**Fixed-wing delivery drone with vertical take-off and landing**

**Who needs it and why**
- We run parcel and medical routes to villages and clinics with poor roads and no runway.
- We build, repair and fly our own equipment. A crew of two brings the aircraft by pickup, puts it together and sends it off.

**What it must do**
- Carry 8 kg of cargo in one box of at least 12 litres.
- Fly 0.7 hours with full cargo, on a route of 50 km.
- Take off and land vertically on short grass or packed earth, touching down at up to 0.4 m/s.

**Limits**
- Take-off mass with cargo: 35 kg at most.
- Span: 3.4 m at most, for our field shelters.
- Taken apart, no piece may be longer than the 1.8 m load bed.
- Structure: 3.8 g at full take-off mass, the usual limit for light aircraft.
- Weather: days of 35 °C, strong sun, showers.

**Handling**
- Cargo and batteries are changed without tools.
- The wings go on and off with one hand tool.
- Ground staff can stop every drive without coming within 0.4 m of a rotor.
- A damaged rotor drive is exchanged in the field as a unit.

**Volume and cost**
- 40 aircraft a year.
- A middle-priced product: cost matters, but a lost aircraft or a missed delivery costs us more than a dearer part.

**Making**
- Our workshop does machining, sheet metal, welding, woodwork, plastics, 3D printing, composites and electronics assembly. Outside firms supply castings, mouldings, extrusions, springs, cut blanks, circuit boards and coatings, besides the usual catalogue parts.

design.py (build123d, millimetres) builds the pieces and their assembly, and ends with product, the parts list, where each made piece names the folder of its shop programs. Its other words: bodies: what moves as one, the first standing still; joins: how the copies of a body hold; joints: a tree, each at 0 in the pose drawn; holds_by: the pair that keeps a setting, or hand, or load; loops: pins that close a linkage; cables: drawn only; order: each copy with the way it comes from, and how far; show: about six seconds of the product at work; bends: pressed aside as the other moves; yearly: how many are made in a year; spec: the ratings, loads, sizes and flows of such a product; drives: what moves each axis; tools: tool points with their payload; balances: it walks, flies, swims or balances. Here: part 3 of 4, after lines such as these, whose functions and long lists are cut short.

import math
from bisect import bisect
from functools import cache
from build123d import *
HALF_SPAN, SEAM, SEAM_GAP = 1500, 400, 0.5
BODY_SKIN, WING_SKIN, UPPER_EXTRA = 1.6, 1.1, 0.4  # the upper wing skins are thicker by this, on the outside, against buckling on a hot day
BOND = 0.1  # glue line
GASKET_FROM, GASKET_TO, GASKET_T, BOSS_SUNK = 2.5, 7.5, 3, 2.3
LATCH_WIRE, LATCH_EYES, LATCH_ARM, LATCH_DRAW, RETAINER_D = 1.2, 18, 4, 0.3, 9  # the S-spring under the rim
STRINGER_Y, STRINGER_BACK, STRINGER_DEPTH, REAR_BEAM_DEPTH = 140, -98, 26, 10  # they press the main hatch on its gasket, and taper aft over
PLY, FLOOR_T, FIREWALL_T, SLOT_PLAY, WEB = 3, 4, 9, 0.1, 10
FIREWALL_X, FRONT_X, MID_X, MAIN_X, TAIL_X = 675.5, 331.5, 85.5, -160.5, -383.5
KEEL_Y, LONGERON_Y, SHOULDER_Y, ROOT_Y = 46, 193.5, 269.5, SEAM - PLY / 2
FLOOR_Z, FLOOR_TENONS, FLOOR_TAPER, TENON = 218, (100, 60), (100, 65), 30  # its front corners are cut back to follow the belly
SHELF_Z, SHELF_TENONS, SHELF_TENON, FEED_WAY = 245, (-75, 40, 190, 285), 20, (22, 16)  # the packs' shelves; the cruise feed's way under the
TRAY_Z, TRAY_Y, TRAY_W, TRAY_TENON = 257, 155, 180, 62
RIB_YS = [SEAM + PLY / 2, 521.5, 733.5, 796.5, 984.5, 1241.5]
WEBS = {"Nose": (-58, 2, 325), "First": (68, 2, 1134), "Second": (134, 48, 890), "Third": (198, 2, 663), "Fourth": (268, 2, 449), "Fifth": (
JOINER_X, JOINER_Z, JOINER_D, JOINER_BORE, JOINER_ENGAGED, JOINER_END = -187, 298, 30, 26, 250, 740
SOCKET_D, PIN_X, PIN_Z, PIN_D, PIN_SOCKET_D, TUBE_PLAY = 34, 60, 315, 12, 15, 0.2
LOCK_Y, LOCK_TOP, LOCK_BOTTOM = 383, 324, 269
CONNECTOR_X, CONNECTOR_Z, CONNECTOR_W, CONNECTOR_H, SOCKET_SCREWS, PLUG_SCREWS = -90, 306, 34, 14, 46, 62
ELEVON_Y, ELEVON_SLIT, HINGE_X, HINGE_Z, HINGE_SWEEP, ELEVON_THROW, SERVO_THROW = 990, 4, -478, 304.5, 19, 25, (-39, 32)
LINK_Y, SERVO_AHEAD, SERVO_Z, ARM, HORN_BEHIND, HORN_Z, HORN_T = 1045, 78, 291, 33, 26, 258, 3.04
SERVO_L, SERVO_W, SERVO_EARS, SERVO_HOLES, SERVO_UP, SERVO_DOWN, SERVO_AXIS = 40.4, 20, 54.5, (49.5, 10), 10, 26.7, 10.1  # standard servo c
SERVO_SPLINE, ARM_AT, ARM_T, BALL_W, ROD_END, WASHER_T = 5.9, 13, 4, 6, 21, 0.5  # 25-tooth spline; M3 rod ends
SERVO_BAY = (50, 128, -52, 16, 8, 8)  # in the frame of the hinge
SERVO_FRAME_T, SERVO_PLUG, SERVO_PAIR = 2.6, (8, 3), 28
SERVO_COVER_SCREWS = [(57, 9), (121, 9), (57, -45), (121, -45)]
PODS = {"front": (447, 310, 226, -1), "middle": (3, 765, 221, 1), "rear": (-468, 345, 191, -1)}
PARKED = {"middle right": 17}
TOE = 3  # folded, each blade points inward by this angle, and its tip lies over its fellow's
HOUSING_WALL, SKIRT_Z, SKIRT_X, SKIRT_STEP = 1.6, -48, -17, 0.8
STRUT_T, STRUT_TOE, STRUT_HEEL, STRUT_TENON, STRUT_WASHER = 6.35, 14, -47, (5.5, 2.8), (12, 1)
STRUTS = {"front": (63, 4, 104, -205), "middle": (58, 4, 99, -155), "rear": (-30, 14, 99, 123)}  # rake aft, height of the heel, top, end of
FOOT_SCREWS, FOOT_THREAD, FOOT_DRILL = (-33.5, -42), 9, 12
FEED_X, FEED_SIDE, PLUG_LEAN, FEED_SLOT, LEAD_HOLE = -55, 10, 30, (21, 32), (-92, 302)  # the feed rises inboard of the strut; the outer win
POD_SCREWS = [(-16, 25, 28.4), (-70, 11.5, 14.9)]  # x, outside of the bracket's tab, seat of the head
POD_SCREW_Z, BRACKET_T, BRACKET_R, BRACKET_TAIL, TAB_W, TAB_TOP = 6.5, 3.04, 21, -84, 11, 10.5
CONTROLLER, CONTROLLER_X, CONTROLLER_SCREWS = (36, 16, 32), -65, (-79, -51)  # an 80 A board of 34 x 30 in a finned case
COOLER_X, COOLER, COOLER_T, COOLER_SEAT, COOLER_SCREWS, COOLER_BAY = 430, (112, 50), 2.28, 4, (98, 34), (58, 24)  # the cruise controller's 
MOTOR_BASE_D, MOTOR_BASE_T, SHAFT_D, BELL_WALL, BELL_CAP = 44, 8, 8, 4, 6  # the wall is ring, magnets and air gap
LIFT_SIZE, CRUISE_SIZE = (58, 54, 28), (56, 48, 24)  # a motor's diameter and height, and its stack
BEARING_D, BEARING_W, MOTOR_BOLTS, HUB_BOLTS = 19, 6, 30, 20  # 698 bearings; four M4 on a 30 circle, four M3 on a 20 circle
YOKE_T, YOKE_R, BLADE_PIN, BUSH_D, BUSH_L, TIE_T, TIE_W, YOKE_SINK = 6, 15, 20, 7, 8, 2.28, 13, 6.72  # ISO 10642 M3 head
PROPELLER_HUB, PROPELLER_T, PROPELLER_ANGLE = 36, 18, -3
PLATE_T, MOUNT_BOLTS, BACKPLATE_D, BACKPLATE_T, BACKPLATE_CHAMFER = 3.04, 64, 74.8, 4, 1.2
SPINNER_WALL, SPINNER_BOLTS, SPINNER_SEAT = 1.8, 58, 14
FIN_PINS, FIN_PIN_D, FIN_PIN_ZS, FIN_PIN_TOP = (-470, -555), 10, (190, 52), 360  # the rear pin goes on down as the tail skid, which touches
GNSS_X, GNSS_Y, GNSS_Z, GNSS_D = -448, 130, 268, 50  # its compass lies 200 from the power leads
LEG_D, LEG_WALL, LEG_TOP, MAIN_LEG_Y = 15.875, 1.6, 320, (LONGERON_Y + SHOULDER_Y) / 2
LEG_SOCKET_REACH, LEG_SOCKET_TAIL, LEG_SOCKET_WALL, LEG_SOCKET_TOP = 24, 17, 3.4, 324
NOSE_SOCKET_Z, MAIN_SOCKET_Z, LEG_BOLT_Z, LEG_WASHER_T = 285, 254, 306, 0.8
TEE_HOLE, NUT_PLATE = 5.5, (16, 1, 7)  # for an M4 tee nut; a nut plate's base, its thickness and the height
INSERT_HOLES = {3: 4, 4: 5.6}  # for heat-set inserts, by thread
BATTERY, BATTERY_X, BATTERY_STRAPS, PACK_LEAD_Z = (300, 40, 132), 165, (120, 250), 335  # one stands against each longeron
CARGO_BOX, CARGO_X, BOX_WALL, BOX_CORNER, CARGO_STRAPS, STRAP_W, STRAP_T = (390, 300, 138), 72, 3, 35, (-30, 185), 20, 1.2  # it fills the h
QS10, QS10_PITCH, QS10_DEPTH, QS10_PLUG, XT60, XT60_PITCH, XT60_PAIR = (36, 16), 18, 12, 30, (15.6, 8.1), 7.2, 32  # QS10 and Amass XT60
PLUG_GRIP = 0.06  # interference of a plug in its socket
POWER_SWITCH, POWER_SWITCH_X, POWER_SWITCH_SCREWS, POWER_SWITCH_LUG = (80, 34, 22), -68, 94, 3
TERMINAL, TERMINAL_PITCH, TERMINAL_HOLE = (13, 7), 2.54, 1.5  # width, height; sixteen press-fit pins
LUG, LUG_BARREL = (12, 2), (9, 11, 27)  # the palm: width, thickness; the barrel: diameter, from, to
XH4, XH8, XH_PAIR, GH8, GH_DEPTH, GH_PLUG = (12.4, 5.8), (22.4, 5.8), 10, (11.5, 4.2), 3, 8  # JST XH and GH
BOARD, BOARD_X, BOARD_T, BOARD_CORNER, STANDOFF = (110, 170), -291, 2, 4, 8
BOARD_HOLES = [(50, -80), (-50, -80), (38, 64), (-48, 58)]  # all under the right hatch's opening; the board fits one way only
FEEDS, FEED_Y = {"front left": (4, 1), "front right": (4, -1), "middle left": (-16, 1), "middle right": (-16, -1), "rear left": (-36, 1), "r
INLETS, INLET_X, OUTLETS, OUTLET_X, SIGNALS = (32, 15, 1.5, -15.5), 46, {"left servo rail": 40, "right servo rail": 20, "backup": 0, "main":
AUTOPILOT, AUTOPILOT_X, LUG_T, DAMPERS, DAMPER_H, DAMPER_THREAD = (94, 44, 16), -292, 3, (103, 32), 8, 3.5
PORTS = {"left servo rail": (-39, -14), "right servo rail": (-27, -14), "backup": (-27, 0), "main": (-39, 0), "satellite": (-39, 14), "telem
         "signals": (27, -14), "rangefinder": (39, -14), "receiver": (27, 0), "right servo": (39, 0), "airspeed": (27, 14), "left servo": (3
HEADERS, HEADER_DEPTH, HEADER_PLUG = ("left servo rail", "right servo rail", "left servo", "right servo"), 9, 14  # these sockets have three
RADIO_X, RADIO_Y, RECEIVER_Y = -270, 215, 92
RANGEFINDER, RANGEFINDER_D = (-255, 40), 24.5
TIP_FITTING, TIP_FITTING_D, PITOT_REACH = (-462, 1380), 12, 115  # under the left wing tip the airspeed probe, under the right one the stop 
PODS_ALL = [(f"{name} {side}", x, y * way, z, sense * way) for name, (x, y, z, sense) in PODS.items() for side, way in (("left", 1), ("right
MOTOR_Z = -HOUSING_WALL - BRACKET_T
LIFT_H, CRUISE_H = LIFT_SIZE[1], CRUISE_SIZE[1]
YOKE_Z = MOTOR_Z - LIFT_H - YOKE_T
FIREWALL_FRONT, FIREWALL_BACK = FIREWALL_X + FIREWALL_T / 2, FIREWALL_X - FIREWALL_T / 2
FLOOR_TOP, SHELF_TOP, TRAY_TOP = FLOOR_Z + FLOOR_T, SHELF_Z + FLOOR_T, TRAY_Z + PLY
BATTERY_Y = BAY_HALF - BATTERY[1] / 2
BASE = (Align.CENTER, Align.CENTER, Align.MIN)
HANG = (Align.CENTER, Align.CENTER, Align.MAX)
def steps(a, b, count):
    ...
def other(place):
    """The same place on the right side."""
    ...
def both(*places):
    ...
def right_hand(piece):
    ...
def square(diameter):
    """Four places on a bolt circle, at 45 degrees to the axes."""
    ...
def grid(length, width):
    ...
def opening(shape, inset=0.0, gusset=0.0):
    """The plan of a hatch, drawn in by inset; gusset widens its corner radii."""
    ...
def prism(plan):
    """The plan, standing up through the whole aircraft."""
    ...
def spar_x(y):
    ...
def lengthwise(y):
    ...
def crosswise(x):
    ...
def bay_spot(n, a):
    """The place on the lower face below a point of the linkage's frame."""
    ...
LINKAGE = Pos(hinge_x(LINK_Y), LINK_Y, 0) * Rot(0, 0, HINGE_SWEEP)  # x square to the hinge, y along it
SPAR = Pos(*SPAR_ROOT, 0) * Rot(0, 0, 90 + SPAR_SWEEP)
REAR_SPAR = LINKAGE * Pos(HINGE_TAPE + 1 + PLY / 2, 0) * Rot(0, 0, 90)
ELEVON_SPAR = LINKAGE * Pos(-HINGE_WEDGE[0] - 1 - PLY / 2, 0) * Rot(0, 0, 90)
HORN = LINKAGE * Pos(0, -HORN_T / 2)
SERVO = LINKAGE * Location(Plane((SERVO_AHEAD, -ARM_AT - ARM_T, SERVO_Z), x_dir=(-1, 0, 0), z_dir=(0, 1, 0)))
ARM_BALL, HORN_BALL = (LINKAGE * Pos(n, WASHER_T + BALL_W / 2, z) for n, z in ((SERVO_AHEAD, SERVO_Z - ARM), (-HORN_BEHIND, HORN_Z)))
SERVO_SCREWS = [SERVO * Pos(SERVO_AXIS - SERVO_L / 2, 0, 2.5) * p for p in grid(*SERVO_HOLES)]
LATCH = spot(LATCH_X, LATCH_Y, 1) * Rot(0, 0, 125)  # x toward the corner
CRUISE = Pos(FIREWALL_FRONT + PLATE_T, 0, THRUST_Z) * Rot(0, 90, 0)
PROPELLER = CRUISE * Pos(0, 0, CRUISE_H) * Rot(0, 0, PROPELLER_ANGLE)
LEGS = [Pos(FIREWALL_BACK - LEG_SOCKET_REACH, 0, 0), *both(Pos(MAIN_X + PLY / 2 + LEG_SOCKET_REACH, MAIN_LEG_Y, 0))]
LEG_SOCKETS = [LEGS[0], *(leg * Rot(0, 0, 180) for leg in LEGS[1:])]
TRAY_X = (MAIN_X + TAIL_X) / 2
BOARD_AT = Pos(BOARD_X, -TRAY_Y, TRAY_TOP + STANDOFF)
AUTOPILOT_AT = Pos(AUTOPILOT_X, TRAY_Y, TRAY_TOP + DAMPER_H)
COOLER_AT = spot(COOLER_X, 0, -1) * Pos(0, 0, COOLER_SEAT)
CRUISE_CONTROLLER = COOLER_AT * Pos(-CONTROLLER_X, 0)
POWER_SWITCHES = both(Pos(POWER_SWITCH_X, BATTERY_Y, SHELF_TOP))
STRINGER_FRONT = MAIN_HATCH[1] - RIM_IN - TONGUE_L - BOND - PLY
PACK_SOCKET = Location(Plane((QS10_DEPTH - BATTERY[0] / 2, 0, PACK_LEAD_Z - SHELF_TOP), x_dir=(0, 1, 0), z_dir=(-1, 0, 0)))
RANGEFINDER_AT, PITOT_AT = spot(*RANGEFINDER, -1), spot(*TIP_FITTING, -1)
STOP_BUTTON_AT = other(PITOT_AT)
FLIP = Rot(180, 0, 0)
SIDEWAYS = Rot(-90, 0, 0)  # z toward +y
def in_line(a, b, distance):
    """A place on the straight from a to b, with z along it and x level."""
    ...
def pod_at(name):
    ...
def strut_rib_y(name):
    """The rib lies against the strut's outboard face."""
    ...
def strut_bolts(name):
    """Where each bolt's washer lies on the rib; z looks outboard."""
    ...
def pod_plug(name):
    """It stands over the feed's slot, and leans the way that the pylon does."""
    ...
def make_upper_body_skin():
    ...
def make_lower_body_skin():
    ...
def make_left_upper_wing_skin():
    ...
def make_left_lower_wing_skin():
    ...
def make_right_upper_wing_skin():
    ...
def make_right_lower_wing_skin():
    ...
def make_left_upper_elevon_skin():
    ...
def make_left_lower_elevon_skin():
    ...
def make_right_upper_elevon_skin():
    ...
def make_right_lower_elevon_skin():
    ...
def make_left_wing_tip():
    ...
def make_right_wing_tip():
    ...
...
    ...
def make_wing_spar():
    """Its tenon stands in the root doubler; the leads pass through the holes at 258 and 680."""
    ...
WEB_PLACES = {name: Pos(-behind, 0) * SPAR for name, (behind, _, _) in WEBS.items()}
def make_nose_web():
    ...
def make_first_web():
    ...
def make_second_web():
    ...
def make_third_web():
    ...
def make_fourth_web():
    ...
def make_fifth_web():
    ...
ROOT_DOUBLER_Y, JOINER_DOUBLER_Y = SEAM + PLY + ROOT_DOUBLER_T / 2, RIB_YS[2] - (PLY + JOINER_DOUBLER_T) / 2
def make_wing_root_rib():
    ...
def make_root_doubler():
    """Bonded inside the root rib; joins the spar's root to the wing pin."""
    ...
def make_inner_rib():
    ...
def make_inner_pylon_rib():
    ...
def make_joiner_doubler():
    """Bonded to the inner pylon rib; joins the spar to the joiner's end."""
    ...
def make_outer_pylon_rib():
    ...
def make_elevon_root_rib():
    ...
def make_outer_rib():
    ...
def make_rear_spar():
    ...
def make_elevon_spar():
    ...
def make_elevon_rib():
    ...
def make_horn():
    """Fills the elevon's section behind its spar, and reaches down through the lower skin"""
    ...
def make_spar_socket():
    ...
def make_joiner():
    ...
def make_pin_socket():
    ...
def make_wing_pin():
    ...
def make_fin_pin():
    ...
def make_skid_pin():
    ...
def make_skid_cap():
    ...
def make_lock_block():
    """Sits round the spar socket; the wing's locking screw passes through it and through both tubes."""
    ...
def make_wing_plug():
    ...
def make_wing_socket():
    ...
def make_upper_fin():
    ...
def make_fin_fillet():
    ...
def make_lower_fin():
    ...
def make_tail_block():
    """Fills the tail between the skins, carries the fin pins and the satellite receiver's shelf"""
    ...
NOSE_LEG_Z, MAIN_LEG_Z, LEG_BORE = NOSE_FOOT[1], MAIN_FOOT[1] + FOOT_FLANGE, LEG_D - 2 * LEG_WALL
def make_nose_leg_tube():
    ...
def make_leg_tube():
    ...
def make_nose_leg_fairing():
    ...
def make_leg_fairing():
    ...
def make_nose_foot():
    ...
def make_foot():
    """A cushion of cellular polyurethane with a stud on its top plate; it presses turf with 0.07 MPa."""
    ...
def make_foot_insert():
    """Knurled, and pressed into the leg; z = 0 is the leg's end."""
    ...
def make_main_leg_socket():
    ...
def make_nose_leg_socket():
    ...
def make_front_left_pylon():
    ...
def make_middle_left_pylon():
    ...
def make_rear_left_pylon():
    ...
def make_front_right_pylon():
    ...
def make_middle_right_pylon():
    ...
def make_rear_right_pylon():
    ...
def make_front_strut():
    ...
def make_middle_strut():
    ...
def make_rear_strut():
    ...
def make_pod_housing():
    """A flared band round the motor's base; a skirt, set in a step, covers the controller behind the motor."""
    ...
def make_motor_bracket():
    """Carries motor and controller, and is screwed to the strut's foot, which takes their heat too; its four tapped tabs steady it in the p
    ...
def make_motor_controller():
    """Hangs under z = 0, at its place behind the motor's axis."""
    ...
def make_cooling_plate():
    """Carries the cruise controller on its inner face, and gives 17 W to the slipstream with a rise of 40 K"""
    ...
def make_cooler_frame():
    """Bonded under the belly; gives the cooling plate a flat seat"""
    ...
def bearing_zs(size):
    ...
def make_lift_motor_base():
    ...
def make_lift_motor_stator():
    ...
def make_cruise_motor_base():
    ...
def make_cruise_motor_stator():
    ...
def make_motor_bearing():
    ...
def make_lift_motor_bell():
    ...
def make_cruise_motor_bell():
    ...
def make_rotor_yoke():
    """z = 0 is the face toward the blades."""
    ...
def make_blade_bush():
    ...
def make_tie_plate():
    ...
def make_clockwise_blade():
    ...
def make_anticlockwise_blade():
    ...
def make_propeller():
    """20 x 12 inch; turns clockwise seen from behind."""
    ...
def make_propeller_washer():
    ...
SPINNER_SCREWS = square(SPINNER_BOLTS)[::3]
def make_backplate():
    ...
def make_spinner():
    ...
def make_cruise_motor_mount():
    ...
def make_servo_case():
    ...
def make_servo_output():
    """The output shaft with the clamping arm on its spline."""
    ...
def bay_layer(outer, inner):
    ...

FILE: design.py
@cache
def make_left_servo_cover():
    """Flush with the lower skin; the servo is screwed to its two posts."""
    thick = WING_SKIN + BOND / 2
    with BuildPart() as posts:
        with Locations(*(SERVO * Pos(SERVO_AXIS - SERVO_L / 2 + way * (SERVO_L / 2 + 5.3), SERVO_W / 2, 0) for way in (1, -1))):
            Box(10, 50, 11, align=(Align.CENTER, Align.MAX, Align.MAX))
        add(bay_layer(-30, thick / 2), mode=Mode.SUBTRACT)
    with BuildPart() as cover:
        add(bay_layer(0, thick))
        add(prism(LINKAGE * opening(SERVO_BAY, 0.4)), mode=Mode.INTERSECT)
        add(bay_layer(thick / 3, 2 * thick) & prism(LINKAGE * opening(SERVO_BAY, 7.6, 12)))
        add(posts.part)
        with BuildSketch(Plane(LINKAGE * Pos(SERVO_AHEAD, -ARM_T / 2, 240))):
            SlotOverall(47, ARM_T + 3)
        extrude(amount=60, mode=Mode.SUBTRACT)
        with Locations(*SERVO_SCREWS):
            Cylinder(1.15, 30, mode=Mode.SUBTRACT)
        with Locations(*(bay_spot(*at) for at in SERVO_COVER_SCREWS)):
            Cylinder(1.7, 10, mode=Mode.SUBTRACT)
    return cover.part


def make_right_servo_cover():
    return right_hand(make_left_servo_cover())


@cache
def make_left_servo_frame():
    top = WING_SKIN + BOND
    with BuildPart() as frame:
        add(bay_layer(top, top + SERVO_FRAME_T))
        add(prism(LINKAGE * (opening(SERVO_BAY, -9) - opening(SERVO_BAY, 7, 12))), mode=Mode.INTERSECT)
        with Locations(*(bay_spot(*at) * Pos(0, 0, -top - 1) for at in SERVO_COVER_SCREWS)):
            Cylinder(4, 5, align=HANG)
            Cylinder(2, 20, mode=Mode.SUBTRACT)  # M3 heat-set inserts
    return frame.part


def make_right_servo_frame():
    return right_hand(make_left_servo_frame())


def make_rod_end():
    with BuildPart() as body:
        Cylinder(6, 4.5, rotation=(90, 0, 0))
        with Locations((0, 0, -ROD_END)):
            Cylinder(3.25, ROD_END - 5, align=BASE)
        with BuildSketch(Plane.XY.offset(-ROD_END)):
            RegularPolygon(3.5, 6, major_radius=False)
        extrude(amount=3)
        with Locations((0, 0, -ROD_END)):
            Cylinder(1.5, 10, align=BASE, mode=Mode.SUBTRACT)
        Sphere(4, mode=Mode.SUBTRACT)
    return body.part


def make_rod_end_ball():
    with BuildPart() as ball:
        Sphere(3.97)
        Box(10, BALL_W, 10, mode=Mode.INTERSECT)
        Cylinder(1.5, 10, rotation=(90, 0, 0), mode=Mode.SUBTRACT)
    return ball.part


ROD_LENGTH = SERVO_AHEAD + HORN_BEHIND - 2 * ROD_END + 16


def make_pushrod():
    with BuildPart() as rod:
        Cylinder(1.5, ROD_LENGTH, align=HANG)
    return rod.part


# ======================================================================== Equipment
def rounded_box(long, wide, high, radius):
    with BuildPart() as box:
        with BuildSketch():
            RectangleRounded(long, wide, radius)
        extrude(amount=high)
    return box.part


def make_battery():
    """With a QS10 anti-spark socket in its rear end."""
    with BuildPart() as pack:
        Box(*BATTERY, align=BASE)
        fillet(pack.edges().filter_by(Axis.X), 4)
        extrude(PACK_SOCKET * keyed_shell(*(size - PLUG_GRIP for size in QS10)), amount=QS10_DEPTH, mode=Mode.SUBTRACT)
    return pack.part


def keyed_shell(wide, thick):
    """The section of a plug; the cut corners key it."""
    with BuildSketch() as section:
        Rectangle(wide, thick)
        chamfer(section.vertices().group_by(Axis.X)[0], thick / 3)
    return section.sketch


def keyed_plug(section, length):
    with BuildPart() as plug:
        extrude(keyed_shell(*section), amount=length)
    return plug.part


def make_cargo_box():
    long, wide, high = CARGO_BOX
    with BuildPart() as box:
        add(rounded_box(long, wide, high - BOX_WALL, BOX_CORNER))
        add(Pos(0, 0, BOX_WALL) * rounded_box(long - 2 * BOX_WALL, wide - 2 * BOX_WALL, high, BOX_CORNER - BOX_WALL), mode=Mode.SUBTRACT)
    return box.part


def make_cargo_lid():
    long, wide, _ = CARGO_BOX
    with BuildPart() as lid:
        add(rounded_box(long, wide, BOX_WALL, BOX_CORNER))
        add(Pos(0, 0, -6) * rounded_box(long - 2 * BOX_WALL - 0.2, wide - 2 * BOX_WALL - 0.2, 6, BOX_CORNER - BOX_WALL))
    return lid.part


def strap(wide, high):
    """A closed loop across a load of that size and the floor under it; z = 0 is the top of the floor."""
    with BuildPart() as loop:
        with BuildSketch(Plane.YZ):
            with Locations((0, (high - FLOOR_T) / 2)):
                RectangleRounded(wide + 2 * STRAP_T, high + FLOOR_T + 2 * STRAP_T, STRAP_T)
                Rectangle(wide, high + FLOOR_T, mode=Mode.SUBTRACT)
        extrude(amount=STRAP_W / 2, both=True)
    return loop.part


def make_battery_strap():
    """It takes in the longeron too."""
    return strap(BATTERY[1] + PLY, BATTERY[2])


def make_cargo_strap():
    return strap(*CARGO_BOX[1:])


def make_power_board():
    with BuildPart() as board:
        with BuildSketch():
            RectangleRounded(*BOARD, BOARD_CORNER)
            with Locations(*BOARD_HOLES):
                Circle(1.6, mode=Mode.SUBTRACT)
            with Locations(*((INLET_X, y) for y in INLETS)):
                with GridLocations(TERMINAL_PITCH, TERMINAL_PITCH, 4, 4):
                    Circle(TERMINAL_HOLE / 2, mode=Mode.SUBTRACT)
            with Locations(*((x + way * XT60_PITCH / 2, edge * FEED_Y) for x, edge in FEEDS.values() for way in (1, -1))):
                Circle(1.35, mode=Mode.SUBTRACT)
            with Locations(*((x, edge * (FEED_Y + 3.65)) for x, edge in FEEDS.values())):
                SlotOverall(2, 1, mode=Mode.SUBTRACT)  # signal pins
        extrude(amount=BOARD_T)
    return board.part


def make_inlet_terminal():
    """Its pins, which are pressed into the board"""
    wide, high = TERMINAL
    with BuildPart() as block:
        Box(wide, wide, high, align=BASE)
        Cylinder(2.5, high, align=BASE, mode=Mode.SUBTRACT)
    return block.part


def make_lug():
    """Its barrel hangs beyond the board's edge."""
    (wide, thick), (d, start, end) = LUG, LUG_BARREL
    with BuildPart() as lug:
        with BuildSketch():
            Circle(wide / 2)
            Rectangle(start + 3, wide - 4, align=(Align.MIN, Align.CENTER))
            Circle(2.65, mode=Mode.SUBTRACT)
        extrude(amount=thick)
        with Locations(Pos(start, 0, thick + 0.5 - d / 2) * Rot(0, 90, 0)):
            Cylinder(d / 2, end - start, align=BASE)
    return lug.part


def make_power_switch():
    """One for each pack; the leads enter on top and leave at the back."""
    long, wide, high = POWER_SWITCH
    with BuildPart() as unit:
        add(rounded_box(long, wide, high, 3))
        add(rounded_box(POWER_SWITCH_SCREWS + 12, 14, POWER_SWITCH_LUG, 6))
        with Locations(*((0, way * wide / 2, z) for way in (1, -1) for z in steps(5, high - 5, 2))):
            Box(long - 12, 6, 3, mode=Mode.SUBTRACT)  # cooling fins
        with Locations((POWER_SWITCH_SCREWS / 2, 0), (-POWER_SWITCH_SCREWS / 2, 0)):
            Cylinder(2.25, POWER_SWITCH_LUG, align=BASE, mode=Mode.SUBTRACT)
    return unit.part


PORT_PLUGS = {name: (SERVO_PLUG, HEADER_DEPTH, HEADER_PLUG) if name in HEADERS else (GH8, GH_DEPTH, GH_PLUG) for name in PORTS}  # section, depth in the socket, length
PORT_PLACES = {name: Pos(*PORTS[name], AUTOPILOT[2] - depth) * Rot(0, 0, 90) for name, (_, depth, _) in PORT_PLUGS.items()}


def make_autopilot():
    long, wide, high = AUTOPILOT
    with BuildPart() as unit:
        add(rounded_box(long, wide, high, 4))
        with BuildSketch(Plane.XY.offset(high)):
            Rectangle(38, 38)
            chamfer(vertices(), 5)
        extrude(amount=20)
        add([PORT_PLACES[name] * keyed_plug([size - PLUG_GRIP for size in section], length) for name, (section, _, length) in PORT_PLUGS.items()], mode=Mode.SUBTRACT)
        add(rounded_box(DAMPERS[0] + 9, wide, LUG_T, 4))
        with Locations(*grid(*DAMPERS)):
            Cylinder(1.7, LUG_T, align=BASE, mode=Mode.SUBTRACT)
    return unit.part


def make_damper():
    with BuildPart() as damper:
        Cylinder(4.5, DAMPER_H, align=BASE)
        with Locations((0, 0, 0), (0, 0, DAMPER_H)):
            Cylinder(1.5, 2 * DAMPER_THREAD, mode=Mode.SUBTRACT)
    return damper.part


def radio(long, wide, high, aerial):
    with BuildPart() as unit:
        add(rounded_box(long, wide, high, 3))
        with Locations(Pos(-long / 2, 0, high / 2) * Rot(0, -90, 0)):
            Cylinder(3, aerial, align=BASE)
    return unit.part


def make_telemetry_radio():
    return radio(56, 30, 13, 70)


def make_control_receiver():
    return radio(44, 24, 12, 60)


def make_satellite_receiver():
    with BuildPart() as puck:
        Cylinder(GNSS_D / 2, 15, align=BASE)
        fillet(puck.edges().sort_by(Axis.Z)[-1], 5)
    return puck.part

def through_skin(neck, flange, inside):
    """A unit bonded inside the lower skin, whose neck passes through it; z = 0 is the outer face."""
    with BuildPart() as unit:
        with Locations((0, 0, -BODY_SKIN - 0.2)):
            Cylinder(neck / 2, BODY_SKIN + 1.2, align=BASE)
            Cylinder(flange / 2, inside, align=HANG)
    return unit.part


def make_rangefinder():
    with BuildPart() as unit:
        add(through_skin(RANGEFINDER_D - 0.2, 32, 20))
        with Locations((5.5, 0, 1), (-5.5, 0, 1)):
            Cylinder(4.5, 1.5, mode=Mode.SUBTRACT)  # lenses
    return unit.part


def make_airspeed_probe():
    """Mast and pitot tube, with the pressure sensor in its threaded stem; the mouth stands ahead of the leading edge."""
    with BuildPart() as probe:
        Cylinder(TIP_FITTING_D / 2, 20, align=HANG)
        with Locations((0, 0, BOND)):
            Cylinder(8, 1.5, align=BASE)
        Cylinder(3, 40, align=BASE)
        with Locations(Pos(-6, 0, 36) * Rot(0, 90, 0)):
            Cylinder(2, PITOT_REACH + 6, align=BASE)
        with Locations(Pos(PITOT_REACH, 0, 36) * Rot(0, 90, 0)):
            Cylinder(0.8, 20, mode=Mode.SUBTRACT)
    return probe.part


def make_arming_switch():
    with BuildPart() as switch:
        Cylinder(TIP_FITTING_D / 2, 20, align=HANG)
        Cylinder(4, 2.5, align=BASE)
        with Locations((0, 0, BOND)):
            Cylinder(7, 1.5, align=BASE)
    return switch.part


# ======================================================================== Standard parts
def screw(d, length, head, high, key, crown=0.0):
    with BuildPart() as bolt:
        Cylinder(head / 2, high, align=BASE)
        if crown:
            fillet(bolt.edges().sort_by(Axis.Z)[-1], crown)
        Cylinder(d / 2, length, align=HANG)
        with BuildSketch(Plane.XY.offset(high)):
            RegularPolygon(key / 2, 6, major_radius=False)
        extrude(amount=-0.55 * high, mode=Mode.SUBTRACT)
    return bolt.part


@cache
def cap_screw(d, length):
    return screw(d, length, *{3: (5.5, 3, 2.5), 4: (7, 4, 3)}[d])


@cache
def button_screw(d, length):
    return screw(d, length, *{3: (5.7, 1.65, 2, 1.4), 4: (7.6, 2.2, 2.5, 1.9), 5: (9.5, 2.75, 3, 2.4)}[d])


@cache
def tapping_screw(length):
    return screw(2.9, length, 5.5, 2.4, 2, 1)


def make_yoke_screw():
    with BuildPart() as bolt:
        Cone(1.5, 3.36, 1.86, align=HANG)
        Cylinder(1.5, 12, align=HANG)
        with BuildSketch():
            RegularPolygon(1, 6, major_radius=False)
        extrude(amount=-1.1, mode=Mode.SUBTRACT)
    return bolt.part


@cache
def insert(d, length):
    with BuildPart() as bush:
        Cylinder(INSERT_HOLES[d] / 2, length, align=HANG)
        Cylinder(d / 2, length, align=HANG, mode=Mode.SUBTRACT)
    return bush.part


@cache
def nut(d, flats, high):
    with BuildPart() as hexagon:
        with BuildSketch():
            RegularPolygon(flats / 2, 6, major_radius=False)
            Circle(d / 2, mode=Mode.SUBTRACT)
        extrude(amount=high)
    return hexagon.part


def make_standoff():
    with BuildPart() as post:
        Cylinder(3.245, STANDOFF, align=BASE)
        chamfer(post.edges().filter_by(GeomType.CIRCLE), 0.44)
        with BuildSketch():
            RegularPolygon(2.75, 6, major_radius=False, rotation=30)
            Circle(1.5, mode=Mode.SUBTRACT)
        extrude(amount=STANDOFF, mode=Mode.INTERSECT)
    return post.part


def plain_washer(bore, outside, thick):
    with BuildPart() as washer:
        Cylinder(outside / 2, thick, align=BASE)
        Cylinder(bore / 2, thick, align=BASE, mode=Mode.SUBTRACT)
    return washer.part


def make_nut_plate():
    """A self-locking nut on a base that is bonded down"""
    base, thick, high = NUT_PLATE
    with BuildPart() as anchor:
        Cylinder(base / 2, thick, align=BASE)
        Cylinder(3.2, high, align=BASE)
        Cylinder(2, high, align=BASE, mode=Mode.SUBTRACT)
    return anchor.part


def make_tee_nut():
    """Its four prongs, driven into the wood"""
    with BuildPart() as tee:
        Cylinder(7.5, 1.1, align=BASE)
        Cylinder(2.73, 6.9, align=HANG)
        Cylinder(2, 20, mode=Mode.SUBTRACT)
    return tee.part


# ======================================================================== Assembly
PODS_AT = [Pos(x, y, z) for _, x, y, z, _ in PODS_ALL]
MOTORS = [*(pod * Pos(0, 0, MOTOR_Z) * FLIP for pod in PODS_AT), CRUISE]
YOKES = [at * Pos(0, 0, YOKE_Z) * Rot(0, 0, PARKED.get(pod[0], 0)) for at, pod in zip(PODS_AT, PODS_ALL)]
BLADE_PINS = [yoke * Pos(0, way * BLADE_PIN) for yoke in YOKES for way in (1, -1)]
BLADE_ROOTS = [pin * Pos(0, 0, -BUSH_L / 2) * Rot(0, 0, TOE * (-1) ** i) for i, pin in enumerate(BLADE_PINS)]
BLADE_SENSES = [pod[4] for pod in PODS_ALL for _ in range(2)]
SIDE_SCREWS = [Pos(x, way * seat, POD_SCREW_Z) * Rot(-90 * way, 0, 0) for way in (1, -1) for x, _, seat in POD_SCREWS]
STRUT_SEATS = [hand(seat) for name in PODS for hand in (Location, other) for seat in strut_bolts(name)]
HATCH_SEATS = both(*hatch_screws())
COVER_SEATS = both(*(bay_spot(*at) for at in SERVO_COVER_SCREWS))
SOCKET_AT, PLUG_AT = (Location(Plane((CONNECTOR_X, SEAM + way * PLY, CONNECTOR_Z), x_dir=(1, 0, 0), z_dir=(0, way, 0))) for way in (-1, 1))
LEG_BOLTS = [LEGS[0] * Pos(-LEG_SOCKET_TAIL, 0, LEG_BOLT_Z) * Rot(0, -90, 0), *both(LEGS[1] * Pos(0, LONGERON_Y - PLY / 2 - MAIN_LEG_Y, LEG_BOLT_Z) * Rot(90, 0, 0))]
LEG_NUTS = [Pos(FIREWALL_FRONT, 0, LEG_BOLT_Z) * Rot(0, 90, 0), *both(LEGS[1] * Pos(0, SHOULDER_Y + PLY / 2 - MAIN_LEG_Y, LEG_BOLT_Z) * SIDEWAYS)]
POD_PLUGS = [place for name in PODS for place in both(pod_plug(name))]
SERVO_RUN = [(-375, 1014, 291), (spar_x(1001.6), 1001.6, 294)]
SERVO_PLUG_AT = in_line(*SERVO_RUN, 0)
BOARD_POSTS = [BOARD_AT * Pos(at) for at in BOARD_HOLES]
AUTOPILOT_POSTS = [AUTOPILOT_AT * p * Pos(0, 0, -DAMPER_H) for p in grid(*DAMPERS)]
BATTERIES = both(Pos(BATTERY_X, BATTERY_Y, SHELF_TOP))
SHELVES = [Pos(0, BATTERY_Y, SHELF_Z), Pos(0, -BATTERY_Y, SHELF_TOP) * FLIP]
ON_BOARD = BOARD_AT * Pos(0, 0, BOARD_T)
FEED_PLUGS = {name: ON_BOARD * Pos(x, edge * FEED_Y, XT60[1] / 2) * Rot(-90 * edge, 0, 0) for name, (x, edge) in FEEDS.items()}
TERMINALS = [ON_BOARD * Pos(INLET_X, y) for y in INLETS]
LUGS = [terminal * Pos(0, 0, TERMINAL[1]) for terminal in TERMINALS]
OUTLET_PLUGS = [ON_BOARD * Pos(OUTLET_X, y) * Rot(0, 0, 90) for y in OUTLETS.values()]
SIGNAL_PLUG = ON_BOARD * Pos(*SIGNALS) * Rot(0, 0, 90)
SPRING_SCREWS = [latch * eye * Pos(0, 0, -LATCH_WIRE / 2) * FLIP for latch in both(LATCH) for eye in SPRING_EYES]
COOLER_SEATS = [COOLER_AT * p for p in grid(*COOLER_SCREWS)]
TIP_FITTINGS = [PITOT_AT, STOP_BUTTON_AT]
BALLS = [ARM_BALL, HORN_BALL]
ROD_ENDS = [ARM_BALL * Rot(0, 90, 0), HORN_BALL * Rot(0, -90, 0)]

if __name__ == "__main__":
    assembly = Compound(children=[
        make_lower_body_skin(),  # Lower body skin-1
        make_upper_body_skin(),  # Upper body skin-1
        make_left_body_strip(),  # Left body strip-1
        make_right_body_strip(),  # Right body strip-1
        crosswise(FIREWALL_X) * make_firewall(),  # Firewall-1
        crosswise(FRONT_X) * make_front_bulkhead(),  # Front bulkhead-1
        crosswise(MID_X) * make_middle_bulkhead(),  # Middle bulkhead-1
        crosswise(MAIN_X) * make_main_bulkhead(),  # Main bulkhead-1
        crosswise(TAIL_X) * make_tail_bulkhead(),  # Tail bulkhead-1
        *[p * make_nose_keel() for p in both(lengthwise(KEEL_Y))],  # Nose keel
        *[p * make_longeron() for p in both(lengthwise(LONGERON_Y))],  # Longeron
        *[p * make_shoulder_rib() for p in both(lengthwise(SHOULDER_Y))],  # Shoulder rib
        *[p * make_body_root_rib() for p in both(lengthwise(ROOT_Y))],  # Body root rib
        *[p * make_front_strut_rib() for p in both(lengthwise(strut_rib_y("front")))],  # Front strut rib
        *[p * make_rear_strut_rib() for p in both(lengthwise(strut_rib_y("rear")))],  # Rear strut rib
        Pos(0, 0, FLOOR_Z) * make_cargo_floor(),  # Cargo floor-1
        *[p * make_battery_shelf() for p in SHELVES],  # Battery shelf
        *[p * make_end_stop() for p in CARGO_STOPS],  # End stop
        Pos(TRAY_X, -TRAY_Y, TRAY_Z) * make_power_tray(),  # Power tray-1
        Pos(TRAY_X, TRAY_Y, TRAY_Z) * make_avionics_tray(),  # Avionics tray-1
        make_tail_block(),  # Tail block-1
        Pos(JOINER_X, -SEAM, JOINER_Z) * SIDEWAYS * make_spar_socket(),  # Spar socket-1
        *[p * make_pin_socket() for p in both(Pos(PIN_X, SHOULDER_Y - PLY, PIN_Z) * SIDEWAYS)],  # Pin socket
        *[p * make_lock_block() for p in both(Pos(JOINER_X, LOCK_Y, JOINER_Z))],  # Lock block
        *[p * insert(4, 8) for p in both(Pos(JOINER_X, LOCK_Y, LOCK_BOTTOM) * FLIP)],  # Lock insert
        *[p * cap_screw(4, 55) for p in both(Pos(JOINER_X, LOCK_Y, LOCK_TOP))],  # Wing lock screw
        *[p * make_wing_socket() for p in both(SOCKET_AT)],  # Wing socket
        *[p * button_screw(3, 8) for p in both(*(SOCKET_AT * Pos(way * SOCKET_SCREWS / 2, 0, -PLY) * FLIP for way in (1, -1)))],  # Socket screw
        Pos(FIN_PINS[0], 0, FIN_PIN_ZS[0]) * make_fin_pin(),  # Fin pin-1
        Pos(FIN_PINS[1], 0, FIN_PIN_ZS[1]) * make_skid_pin(),  # Skid pin-1
        Pos(FIN_PINS[1], 0, FIN_PIN_ZS[1]) * make_skid_cap(),  # Skid cap-1
        make_upper_fin(),  # Upper fin-1
        make_fin_fillet(),  # Fin fillet-1
        make_lower_fin(),  # Lower fin-1

        LEG_SOCKETS[0] * make_nose_leg_socket(),  # Nose leg socket-1
        *[p * make_main_leg_socket() for p in LEG_SOCKETS[1:]],  # Main leg socket
        LEGS[0] * Rot(0, 0, 90) * make_nose_leg_tube(),  # Nose leg tube-1
        LEGS[0] * make_nose_leg_fairing(),  # Nose leg fairing-1
        LEGS[0] * make_nose_foot(),  # Nose foot-1
        *[p * make_leg_tube() for p in LEGS[1:]],  # Leg tube
        *[p * make_leg_fairing() for p in LEGS[1:]],  # Leg fairing
        *[p * Pos(0, 0, MAIN_LEG_Z) * make_foot_insert() for p in LEGS[1:]],  # Foot insert
        *[p * make_foot() for p in LEGS[1:]],  # Foot
        *[p * plain_washer(4.3, 9, LEG_WASHER_T) for p in LEG_BOLTS],  # Leg washer
        LEG_BOLTS[0] * Pos(0, 0, LEG_WASHER_T) * cap_screw(4, 50),  # Nose leg bolt-1
        *[p * Pos(0, 0, LEG_WASHER_T) * cap_screw(4, 80) for p in LEG_BOLTS[1:]],  # Main leg bolt
        *[p * make_tee_nut() for p in LEG_NUTS],  # Leg nut

        make_front_left_rim(),  # Front left rim-1
        make_front_right_rim(),  # Front right rim-1
        make_rear_left_rim(),  # Rear left rim-1
        make_rear_right_rim(),  # Rear right rim-1
        make_main_gasket(),  # Main gasket-1
        make_main_hatch(),  # Main hatch-1
        make_hatch_tongue(),  # Hatch tongue-1
        *[p * make_hatch_stringer() for p in both(lengthwise(STRINGER_Y))],  # Hatch stringer
        crosswise(STRINGER_FRONT + PLY / 2) * make_front_hatch_beam(),  # Front hatch beam-1
        crosswise(STRINGER_BACK - PLY / 2) * make_rear_hatch_beam(),  # Rear hatch beam-1
        *[p * make_latch() for p in both(LATCH)],  # Latch
        *[p * make_latch_washer() for p in both(LATCH)],  # Latch washer
        *[p * Pos(0, 0, -BODY_SKIN - 0.7) * make_latch_retainer() for p in both(LATCH)],  # Latch retainer
        *[p * Pos(0, 0, -SPRING_DEPTH) * make_latch_spring() for p in both(LATCH)],  # Latch spring
        *[p * tapping_screw(6.5) for p in SPRING_SCREWS],  # Spring screw
        make_left_hatch_rim(),  # Left hatch rim-1
        make_right_hatch_rim(),  # Right hatch rim-1
        make_left_gasket(),  # Left gasket-1
        make_right_gasket(),  # Right gasket-1
        make_left_hatch(),  # Left hatch-1
        make_right_hatch(),  # Right hatch-1
        *[p * Pos(0, 0, -BODY_SKIN - BOND - BOSS_SUNK) * insert(3, 4) for p in HATCH_SEATS],  # Hatch insert
        *[p * button_screw(3, 8) for p in HATCH_SEATS],  # Hatch screw

        make_left_lower_wing_skin(),  # Left lower wing skin-1
        make_right_lower_wing_skin(),  # Right lower wing skin-1
        make_left_upper_wing_skin(),  # Left upper wing skin-1
        make_right_upper_wing_skin(),  # Right upper wing skin-1
        make_left_wing_strip(),  # Left wing strip-1
        make_right_wing_strip(),  # Right wing strip-1
        *[p * make_wing_spar() for p in both(SPAR)],  # Wing spar
        *[p * make_root_doubler() for p in both(lengthwise(ROOT_DOUBLER_Y))],  # Root doubler
        *[p * make_joiner_doubler() for p in both(lengthwise(JOINER_DOUBLER_Y))],  # Joiner doubler
        *[p * make_nose_web() for p in both(WEB_PLACES["Nose"])],  # Nose web
        *[p * make_first_web() for p in both(WEB_PLACES["First"])],  # First web
        *[p * make_second_web() for p in both(WEB_PLACES["Second"])],  # Second web
        *[p * make_third_web() for p in both(WEB_PLACES["Third"])],  # Third web
        *[p * make_fourth_web() for p in both(WEB_PLACES["Fourth"])],  # Fourth web
        *[p * make_fifth_web() for p in both(WEB_PLACES["Fifth"])],  # Fifth web
        *[p * make_rear_spar() for p in both(REAR_SPAR)],  # Rear spar
        *[p * make_wing_root_rib() for p in both(lengthwise(RIB_YS[0]))],  # Wing root rib
        *[p * make_inner_rib() for p in both(lengthwise(RIB_YS[1]))],  # Inner rib
        *[p * make_inner_pylon_rib() for p in both(lengthwise(RIB_YS[2]))],  # Inner pylon rib
        *[p * make_outer_pylon_rib() for p in both(lengthwise(RIB_YS[3]))],  # Outer pylon rib
        *[p * make_middle_strut_rib() for p in both(lengthwise(strut_rib_y("middle")))],  # Middle strut rib
        *[p * make_elevon_root_rib() for p in both(lengthwise(RIB_YS[4]))],  # Elevon root rib
        *[p * make_outer_rib() for p in both(lengthwise(RIB_YS[5]))],  # Outer rib
        make_left_wing_tip(),  # Left wing tip-1
        make_right_wing_tip(),  # Right wing tip-1
        *[p * make_joiner() for p in both(Pos(JOINER_X, SEAM - JOINER_ENGAGED, JOINER_Z) * SIDEWAYS)],  # Joiner
        *[p * make_wing_pin() for p in both(Pos(PIN_X, SEAM - 80, PIN_Z) * SIDEWAYS)],  # Wing pin
        *[p * make_wing_plug() for p in both(PLUG_AT)],  # Wing plug
        *[p * button_screw(3, 8) for p in both(*(PLUG_AT * Pos(way * PLUG_SCREWS / 2, 0, -PLY) * FLIP for way in (1, -1)))],  # Plug screw

        make_left_lower_elevon_skin(),  # Left lower elevon skin-1
        make_right_lower_elevon_skin(),  # Right lower elevon skin-1
        make_left_upper_elevon_skin(),  # Left upper elevon skin-1
        make_right_upper_elevon_skin(),  # Right upper elevon skin-1
        *[p * make_elevon_spar() for p in both(ELEVON_SPAR)],  # Elevon spar
        *[p * make_elevon_rib() for p in both(lengthwise(ELEVON_Y + PLY / 2))],  # Elevon rib
        make_left_elevon_tip(),  # Left elevon tip-1
        make_right_elevon_tip(),  # Right elevon tip-1
        *[p * make_horn() for p in both(HORN)],  # Horn
        make_left_hinge_tape(),  # Left hinge tape-1
        make_right_hinge_tape(),  # Right hinge tape-1
        make_left_servo_frame(),  # Left servo frame-1
        make_right_servo_frame(),  # Right servo frame-1
        make_left_servo_cover(),  # Left servo cover-1
        make_right_servo_cover(),  # Right servo cover-1
        *[p * Pos(0, 0, -WING_SKIN - BOND - 1) * insert(3, 4) for p in COVER_SEATS],  # Cover insert
        *[p * button_screw(3, 6) for p in COVER_SEATS],  # Cover screw
        *[p * make_servo_case() for p in both(SERVO)],  # Servo case
        *[p * make_servo_output() for p in both(SERVO * Rot(0, 0, -90))],  # Servo output
        *[p * tapping_screw(9.5) for p in both(*SERVO_SCREWS)],  # Servo screw
        *[p * keyed_plug(SERVO_PLUG, SERVO_PAIR) for p in both(SERVO_PLUG_AT)],  # Servo plug
        *[p * make_rod_end() for p in both(*ROD_ENDS)],  # Rod end
        *[p * make_rod_end_ball() for p in both(*BALLS)],  # Rod end ball
        *[p * make_pushrod() for p in both(ROD_ENDS[0] * Pos(0, 0, 8 - ROD_END))],  # Pushrod
        *[p * Pos(0, 0, -ROD_END) * FLIP * nut(3, 5.5, 2.4) for p in both(*ROD_ENDS)],  # Lock nut
        *[p * plain_washer(3.2, 7, WASHER_T) for p in both(*(ball * Pos(0, -BALL_W / 2 - WASHER_T) * SIDEWAYS for ball in BALLS))],  # Ball washer
        *[p * cap_screw(3, 10) for p in both(*(ball * Pos(0, BALL_W / 2) * SIDEWAYS for ball in BALLS))],  # Ball screw, thread lock

        *[p * make_front_strut() for p in both(pod_at("front"))],  # Front strut
        *[p * make_middle_strut() for p in both(pod_at("middle"))],  # Middle strut
        *[p * make_rear_strut() for p in both(pod_at("rear"))],  # Rear strut
        *[p * plain_washer(4.3, *STRUT_WASHER) for p in STRUT_SEATS],  # Strut washer
        *[p * Pos(0, 0, STRUT_WASHER[1]) * button_screw(4, 12) for p in STRUT_SEATS],  # Strut bolt
        make_front_left_pylon(),  # Front left pylon-1
        make_front_right_pylon(),  # Front right pylon-1
        make_middle_left_pylon(),  # Middle left pylon-1
        make_middle_right_pylon(),  # Middle right pylon-1
        make_rear_left_pylon(),  # Rear left pylon-1
        make_rear_right_pylon(),  # Rear right pylon-1
        *[p * make_pod_housing() for p in PODS_AT],  # Pod housing
        *[p * make_motor_bracket() for p in PODS_AT],  # Motor bracket
        *[p * Pos(x, 0, MOTOR_Z) * FLIP * button_screw(4, 10) for p in PODS_AT for x in FOOT_SCREWS],  # Bracket screw
        *[p * s * button_screw(3, 8) for p in PODS_AT for s in SIDE_SCREWS],  # Pod screw
        *[p * keyed_plug(XT60, XT60_PAIR) for p in POD_PLUGS],  # Pod plug
        *[p * make_motor_controller() for p in (*(pod * Pos(0, 0, MOTOR_Z) for pod in PODS_AT), CRUISE_CONTROLLER)],  # Motor controller
        *[p * Pos(CONTROLLER_SCREWS[0], 0, 0) * button_screw(3, 10) for p in PODS_AT],  # Housing screw
        *[p * button_screw(3, 8) for p in (*(pod * Pos(CONTROLLER_SCREWS[1], 0, -HOUSING_WALL) for pod in PODS_AT), *(CRUISE_CONTROLLER * Pos(x, 0, COOLER_T) for x in CONTROLLER_SCREWS))],  # Controller screw
        COOLER_AT * make_cooler_frame(),  # Cooler frame-1
        COOLER_AT * make_cooling_plate(),  # Cooling plate-1
        *[p * insert(3, 4) for p in COOLER_SEATS],  # Cooler insert
        *[p * Pos(0, 0, COOLER_T) * button_screw(3, 6) for p in COOLER_SEATS],  # Cooler screw

        *[p * make_lift_motor_base() for p in MOTORS[:6]],  # Lift motor base
        *[p * make_lift_motor_stator() for p in MOTORS[:6]],  # Lift motor stator
        *[p * Pos(0, 0, z) * make_motor_bearing() for p in MOTORS[:6] for z in bearing_zs(LIFT_SIZE)],  # Lift motor bearing
        *[p * Pos(0, 0, YOKE_T + LIFT_H) * FLIP * make_lift_motor_bell() for p in YOKES],  # Lift motor bell
        *[p * s * Pos(0, 0, -thick) * FLIP * button_screw(4, 10) for p, thick in zip(MOTORS, [BRACKET_T] * 6 + [PLATE_T]) for s in square(MOTOR_BOLTS)],  # Motor screw, thread lock
        *[p * make_rotor_yoke() for p in YOKES],  # Rotor yoke
        *[p * s * FLIP * make_yoke_screw() for p in YOKES for s in square(HUB_BOLTS)],  # Yoke screw, thread lock
        *[p * FLIP * make_blade_bush() for p in BLADE_PINS],  # Blade bush
        *[p * make_clockwise_blade() for p, sense in zip(BLADE_ROOTS, BLADE_SENSES) if sense < 0],  # Clockwise blade
        *[p * make_anticlockwise_blade() for p, sense in zip(BLADE_ROOTS, BLADE_SENSES) if sense > 0],  # Anticlockwise blade
        *[p * Pos(0, 0, -BUSH_L - TIE_T) * make_tie_plate() for p in YOKES],  # Tie plate
        *[p * Pos(0, 0, -BUSH_L - TIE_T) * FLIP * button_screw(4, 16) for p in BLADE_PINS],  # Blade screw, thread lock

        CRUISE * make_cruise_motor_base(),  # Cruise motor base-1
        CRUISE * make_cruise_motor_stator(),  # Cruise motor stator-1
        *[CRUISE * Pos(0, 0, z) * make_motor_bearing() for z in bearing_zs(CRUISE_SIZE)],  # Cruise motor bearing
        PROPELLER * Pos(0, 0, -CRUISE_H) * make_cruise_motor_bell(),  # Cruise motor bell-1
        CRUISE * Pos(0, 0, -PLATE_T) * make_cruise_motor_mount(),  # Cruise motor mount-1
        *[CRUISE * s * cap_screw(4, 12) for s in square(MOUNT_BOLTS)],  # Mount screw, thread lock
        *[CRUISE * s * Pos(0, 0, -PLATE_T - FIREWALL_T) * FLIP * make_tee_nut() for s in square(MOUNT_BOLTS)],  # Tee nut
        PROPELLER * make_backplate(),  # Backplate-1
        PROPELLER * Pos(0, 0, BACKPLATE_T + PROPELLER_T / 2) * make_propeller(),  # Propeller-1
        PROPELLER * Pos(0, 0, BACKPLATE_T + PROPELLER_T) * make_propeller_washer(),  # Propeller washer-1
        *[PROPELLER * s * Pos(0, 0, BACKPLATE_T + PROPELLER_T + PLATE_T) * cap_screw(3, 30) for s in square(HUB_BOLTS)],  # Propeller screw, thread lock
        PROPELLER * make_spinner(),  # Spinner-1
        *[PROPELLER * s * Pos(0, 0, SPINNER_SEAT) * cap_screw(3, 14) for s in SPINNER_SCREWS],  # Spinner screw

        BOARD_AT * make_power_board(),  # Power board-1
        *[p * Pos(0, 0, -STANDOFF) * make_standoff() for p in BOARD_POSTS],  # Standoff
        *[p * Pos(0, 0, BOARD_T) * button_screw(3, 6) for p in BOARD_POSTS],  # Board screw
        *[p * Pos(0, 0, -PLY) * FLIP * button_screw(3, 6) for p in (*(post * Pos(0, 0, -STANDOFF) for post in BOARD_POSTS), *AUTOPILOT_POSTS)],  # Tray screw
        *[p * keyed_plug(XT60, XT60_PAIR) for p in FEED_PLUGS.values()],  # Feed plug
        *[p * make_inlet_terminal() for p in TERMINALS],  # Inlet terminal
        *[p * make_lug() for p in LUGS],  # Lug
        *[p * Pos(0, 0, LUG[1]) * button_screw(5, 8) for p in LUGS],  # Terminal screw, thread lock
        *[p * make_power_switch() for p in POWER_SWITCHES],  # Power switch
        *[p * Pos(0, 0, POWER_SWITCH_LUG) * cap_screw(4, 16) for p in POWER_SWITCH_POSTS],  # Switch screw
        *[p * Pos(0, 0, -FLOOR_T) * FLIP * make_nut_plate() for p in POWER_SWITCH_POSTS],  # Floor nut
        *[p * keyed_plug(XH4, XH_PAIR) for p in OUTLET_PLUGS],  # Outlet plug
        SIGNAL_PLUG * keyed_plug(XH8, XH_PAIR),  # Signal plug-1
        *[p * make_damper() for p in AUTOPILOT_POSTS],  # Damper
        AUTOPILOT_AT * make_autopilot(),  # Autopilot-1

        *[p * Pos(0, 0, DAMPER_H + LUG_T) * button_screw(3, 6) for p in AUTOPILOT_POSTS],  # Autopilot screw
        *[AUTOPILOT_AT * PORT_PLACES[name] * keyed_plug(GH8, GH_PLUG) for name in PORTS if name not in HEADERS],  # Autopilot plug
        *[AUTOPILOT_AT * PORT_PLACES[name] * keyed_plug(SERVO_PLUG, HEADER_PLUG) for name in HEADERS],  # Header plug
        Pos(RADIO_X, RADIO_Y, TRAY_TOP) * make_telemetry_radio(),  # Telemetry radio-1
        Pos(RADIO_X, RECEIVER_Y, TRAY_TOP) * make_control_receiver(),  # Control receiver-1
        Pos(GNSS_X, GNSS_Y, GNSS_Z) * make_satellite_receiver(),  # Satellite receiver-1
        RANGEFINDER_AT * make_rangefinder(),  # Rangefinder-1
        PITOT_AT * make_airspeed_probe(),  # Airspeed probe-1
        STOP_BUTTON_AT * make_arming_switch(),  # Arming switch-1
        *[p * Pos(0, 0, -WING_SKIN - 0.25) * FLIP * nut(TIP_FITTING_D, 14, 3) for p in TIP_FITTINGS],  # Switch nut
        *[p * make_battery() for p in BATTERIES],  # Battery
        *[p * PACK_SOCKET * keyed_plug(QS10, QS10_PLUG) for p in BATTERIES],  # Battery plug
        *[p * make_battery_strap() for p in both(*(Pos(x, BATTERY_Y + PLY / 2, SHELF_TOP) for x in BATTERY_STRAPS))],  # Battery strap
        Pos(CARGO_X, 0, FLOOR_TOP) * make_cargo_box(),  # Cargo box-1
        Pos(CARGO_X, 0, FLOOR_TOP + CARGO_BOX[2] - BOX_WALL) * make_cargo_lid(),  # Cargo lid-1
        *[Pos(x, 0, FLOOR_TOP) * make_cargo_strap() for x in CARGO_STRAPS],  # Cargo strap
    ])


# ======================================================================== The product
SIDES = ("Left", "Right")
UP, DOWN, FORE, AFT = [0, 0, 1], [0, 0, -1], [1, 0, 0], [-1, 0, 0]
WHITE, NAVY, PLYWOOD, BLACK = "white paint", "#14202a plastic", "birch", "black plastic"
LIFT_MOTOR = "brushless outrunner motor 5854, 150 rpm/V, 44 V 2000 W, with Hall encoder"
CRUISE_MOTOR = "brushless outrunner motor 5648, 170 rpm/V, 44 V 2000 W, with Hall encoder"
SERVO_NAME, ROD_END_NAME = "hobby servo standard 60 g, digital, 180 deg, 2 N m, with potentiometer", "female rod end M3, right-hand, bore 3, 2.4 kN"
LATCH_NAME = "quarter-turn cam stud 6 mm with wing head, EPDM sealing washer of 30 Shore A and retainer"


def xyz(thing):
    return [round(v, 3) for v in (thing.position if isinstance(thing, Location) else Vector(thing))]


def way_of(place, sign=1):
    """The z axis of a place."""
    return xyz(Plane(place).z_dir * sign)


def share(name, k, each=1):
    """The copies that belong to unit k (a side, a leg, a pod), which has so many each."""
    return [f"{name}-{k * each + i + 1}" for i in range(each)]


def one(name, k=0):
    return f"{name}-{k + 1}"


def sided(name, k):
    return f"{SIDES[k]} {name}-1"


def of_pod(name, k):
    return f"{PODS_ALL[k][0].capitalize()} {name}-1"


def blade(i):
    sense = BLADE_SENSES[i]
    return one("Clockwise blade" if sense < 0 else "Anticlockwise blade", BLADE_SENSES[:i].count(sense))


def made(material, finish, *names):
    return {name: {"folder": name.lower().replace(" ", "_"), "material": material, "finish": finish} for name in names}


def pairs(*names):
    return [f"{side} {name}" for name in names for side in SIDES]


def standard(size, *names, **more):
    return {name: {"bought": size, **more} for name in names}


def bought(name, material, finish, grams, **more):
    return {"bought": name, "material": material, "finish": finish, "grams": grams, **more}


def tapped(d, places, start, end, male=False):
    return [{"male": male, "d": d, "pitch": {3: 0.5, 4: 0.7, 5: 0.8, 8: 1.25, 12: 1}[d], "from": xyz(p * Pos(0, 0, start)), "to": xyz(p * Pos(0, 0, end))} for p in places]


def motor_pieces(kind, name, high, base, stator, bell):
    """base, stator, bell: their grams."""
    return {
        f"{kind} motor base": bought(name, "aluminium", "black anodised", base, threads=tapped(4, square(MOTOR_BOLTS), 0, MOTOR_BASE_T)),
        f"{kind} motor stator": bought(name, "steel", "copper", stator),
        f"{kind} motor bearing": bought(name, "steel", "steel", 7),
        f"{kind} motor bell": bought(name, "steel", "#141414 paint", bell, threads=tapped(3, square(HUB_BOLTS), high, high - BELL_CAP)),
    }


def joined(how, copy, *others):
    return [[copy, other_copy, how] for other_copy in others]


def put(copies, way=None, travel=40, **more):
    return {"put": [copies] if isinstance(copies, str) else copies, **({"from": way, "travel": travel} if way else {}), **more}


def screwed(copies, places, travel=25):
    """Each copy goes in against the z axis of its place."""
    return [put(copy, way_of(place), travel) for copy, place in zip(copies, places)]


def group(name, *steps_aside):
    return {"group": name, "steps": list(steps_aside)}


def outboard(k, sign=1):
    return [0, (1, -1)[k] * sign, 0]


def handed(place, k):
    return other(place) if k else place


def motor_unit(kind, k):
    return [one(f"{kind} motor base", k), one(f"{kind} motor stator", k), *share(f"{kind} motor bearing", k, 2), one(f"{kind} motor bell", k)]


def strut_copies(k):
    """The strut of pod k, and its rib."""
    name = PODS_ALL[k][0].split()[0].capitalize()
    return one(f"{name} strut", k % 2), one(f"{name} strut rib", k % 2)


def up_strut(k, sign=1):
    rake = math.radians(STRUTS[PODS_ALL[k][0].split()[0]][0])
    return xyz(Vector(-math.sin(rake), 0, math.cos(rake)) * sign)


def strut_order(k):
    """Bolted to its rib on the bench, and put through the lower skin foot first; the frame then drops onto the rib."""
    name, (bar, rib) = f"{PODS_ALL[k][0]} strut", strut_copies(k)
    return [
        group(name, put(bar), put(rib, outboard(k % 2), 15), put(share("Strut washer", k, 3), outboard(k % 2), 15), put(share("Strut bolt", k, 3), outboard(k % 2), 20)),
        put(f"@{name}", up_strut(k), 200),
    ]


def pylon_order(k):
    return [put(of_pod("pylon", k), up_strut(k, -1), 200)]


def pod_order(k):
    name, (_, x, y, z, _) = f"{PODS_ALL[k][0]} pod", PODS_ALL[k]
    mouth = Vector(x - 40, y - math.copysign(FEED_SIDE, y), z + 22) - (POD_PLUGS[k] * Pos(0, 0, XT60_PAIR / 2)).position
    return [
        put(one("Pod plug", k), path=[xyz(mouth), [0, 0, -45]]),
        group(name, put(one("Motor bracket", k)), put(motor_unit("Lift", k), DOWN), put(share("Motor screw, thread lock", k, 4), UP),
              put(one("Motor controller", k), DOWN), put(one("Controller screw", k), UP), put(one("Pod housing", k), UP, 80), put(one("Housing screw", k), UP)),
        put(f"@{name}", DOWN, 30), put(share("Bracket screw", k, 2), DOWN, 75),
        *screwed(share("Pod screw", k, 4), SIDE_SCREWS),
        put(one("Rotor yoke", k), DOWN, 20), put(share("Yoke screw, thread lock", k, 4), DOWN, 20), put(share("Blade bush", k, 2), DOWN, 20),
        *(put(blade(i), DOWN, 25) for i in (2 * k, 2 * k + 1)[:: PODS_ALL[k][4]]), put(one("Tie plate", k), DOWN, 20), put(share("Blade screw, thread lock", k, 2), DOWN, 25),
    ]


def leg_copies(k):
    """Tube, fairing, and what ends the leg."""
    return [one(name, k - 1) for name in ("Leg tube", "Leg fairing", "Foot insert", "Foot")] if k else ["Nose leg tube-1", "Nose leg fairing-1", "Nose foot-1"]


def leg_order(k):
    """Goes in from below, and is bolted through the main hatch."""
    bolt = one("Main leg bolt", k - 1) if k else "Nose leg bolt-1"
    path = [outboard(k - 1, -120), [60, 0, 0], [0, 0, 200]] if k else [[-430, 0, 0], [0, 0, 200]]
    tube, *fittings = leg_copies(k)
    return [
        group(f"leg {k + 1}", put(tube), put(fittings[0], DOWN, 300), *(put(copy, DOWN) for copy in fittings[1:])),
        put(f"@leg {k + 1}", DOWN, 130), put(one("Leg washer", k), path=path), put(bolt, path=path),
    ]


def root_order(k):
    return [
        group(f"lock block {k + 1}", put(one("Lock block", k)), put(one("Lock insert", k), DOWN, 12)), put(f"@lock block {k + 1}", AFT),
        put(one("Body root rib", k), outboard(k)), put(one("Pin socket", k), outboard(k), 150),
        put(one("Wing socket", k), outboard(k, -1), 25), put(share("Socket screw", k, 2), outboard(k), 15),
    ]


def small_hatch_order(k):
    seats = HATCH_SEATS[4 * k : 4 * k + 4]
    return [put(sided("gasket", k), UP), put(sided("hatch", k), UP), *screwed(share("Hatch screw", k, 4), seats)]


RIBS = ("Wing root rib", "Inner rib", "Inner pylon rib", "Outer pylon rib", "Elevon root rib", "Outer rib")
WING_WEBS = [f"{name} web" for name in WEBS]
TIP_UNITS = ("Airspeed probe-1", "Arming switch-1")
BALL_JOINT = ("Rod end ball", "Ball washer", "Ball screw, thread lock")
RIMS = [f"{end} {side} rim-1" for end in ("Front", "Rear") for side in ("left", "right")]


def wing_order(k):
    side, along = SIDES[k].lower(), way_of(handed(SERVO, k))
    seats, ends = COVER_SEATS[4 * k : 4 * k + 4], zip(*(share(name, k, 2) for name in ("Lock nut", "Rod end", "Rod end ball")), ROD_ENDS)
    return [
        group(f"{side} wing frame", put(one("Wing spar", k)), put([one(rib, k) for rib in RIBS[1:]], UP, 70), put(one("Joiner doubler", k), UP, 70), put(one("Root doubler", k), outboard(k, -1)),
              put(one(RIBS[0], k), outboard(k, -1)), put(one("Wing plug", k), outboard(k), 25), put(share("Plug screw", k, 2), outboard(k, -1), 15), put([one(web, k) for web in WING_WEBS], UP, 90),
              put(one("Rear spar", k), UP), put(one("Joiner", k), outboard(k, -1), 360), put(one("Wing pin", k), outboard(k, -1), 140)),
        group(f"{side} servo frame", put(sided("servo frame", k)), *screwed(share("Cover insert", k, 4), seats, 12)),
        group(f"{side} elevon", put(sided("upper elevon skin", k)), put(sided("hinge tape", k), DOWN), put(one("Elevon rib", k), DOWN), put(one("Elevon spar", k), DOWN),
              put(sided("elevon tip", k), DOWN), put(one("Horn", k), DOWN, 60), put(sided("lower elevon skin", k), DOWN)),
        group(f"{side} servo", put(sided("servo cover", k)), put([one("Servo case", k), one("Servo output", k)], UP, 50), put(share("Servo screw", k, 4), along, 15)),
        group(f"{side} pushrod", put(one("Pushrod", k)), *(put(copies, way_of(handed(end, k)), 15) for lock, *unit, end in ends for copies in (lock, unit))),
        group(f"{side} wing", put(sided("lower wing skin", k)), put(sided("wing strip", k), UP), put(f"@{side} servo frame", UP), put(one("Servo plug", k), UP), *strut_order(2 + k),
              put(f"@{side} wing frame", UP, 100), put(sided("wing tip", k), UP),
              put(TIP_UNITS[k], way_of(TIP_FITTINGS[k]), 25), put(one("Switch nut", k), way_of(TIP_FITTINGS[k], -1), 25),  # the probe is held pointing forward while its nut is tightened and bonded
              put(sided("upper wing skin", k), UP, 100), *pylon_order(2 + k), put(f"@{side} elevon", [-1, 0, -0.25]),
              put(f"@{side} servo", DOWN, 50), *screwed(share("Cover screw", k, 4), seats), put(share("Ball washer", k, 2), along, 15), put(f"@{side} pushrod", along, 15), put(share("Ball screw, thread lock", k, 2), along, 15), *pod_order(2 + k)),
        put(f"@{side} wing", outboard(k), JOINER_ENGAGED + 20), put(one("Wing lock screw", k), UP, 80),
    ]


def strut_joins(k, skins, *frames):
    bar, rib = strut_copies(k)
    return [*joined("glue", rib, bar, *skins, *frames), [of_pod("pylon", k), skins[0], "glue"]]
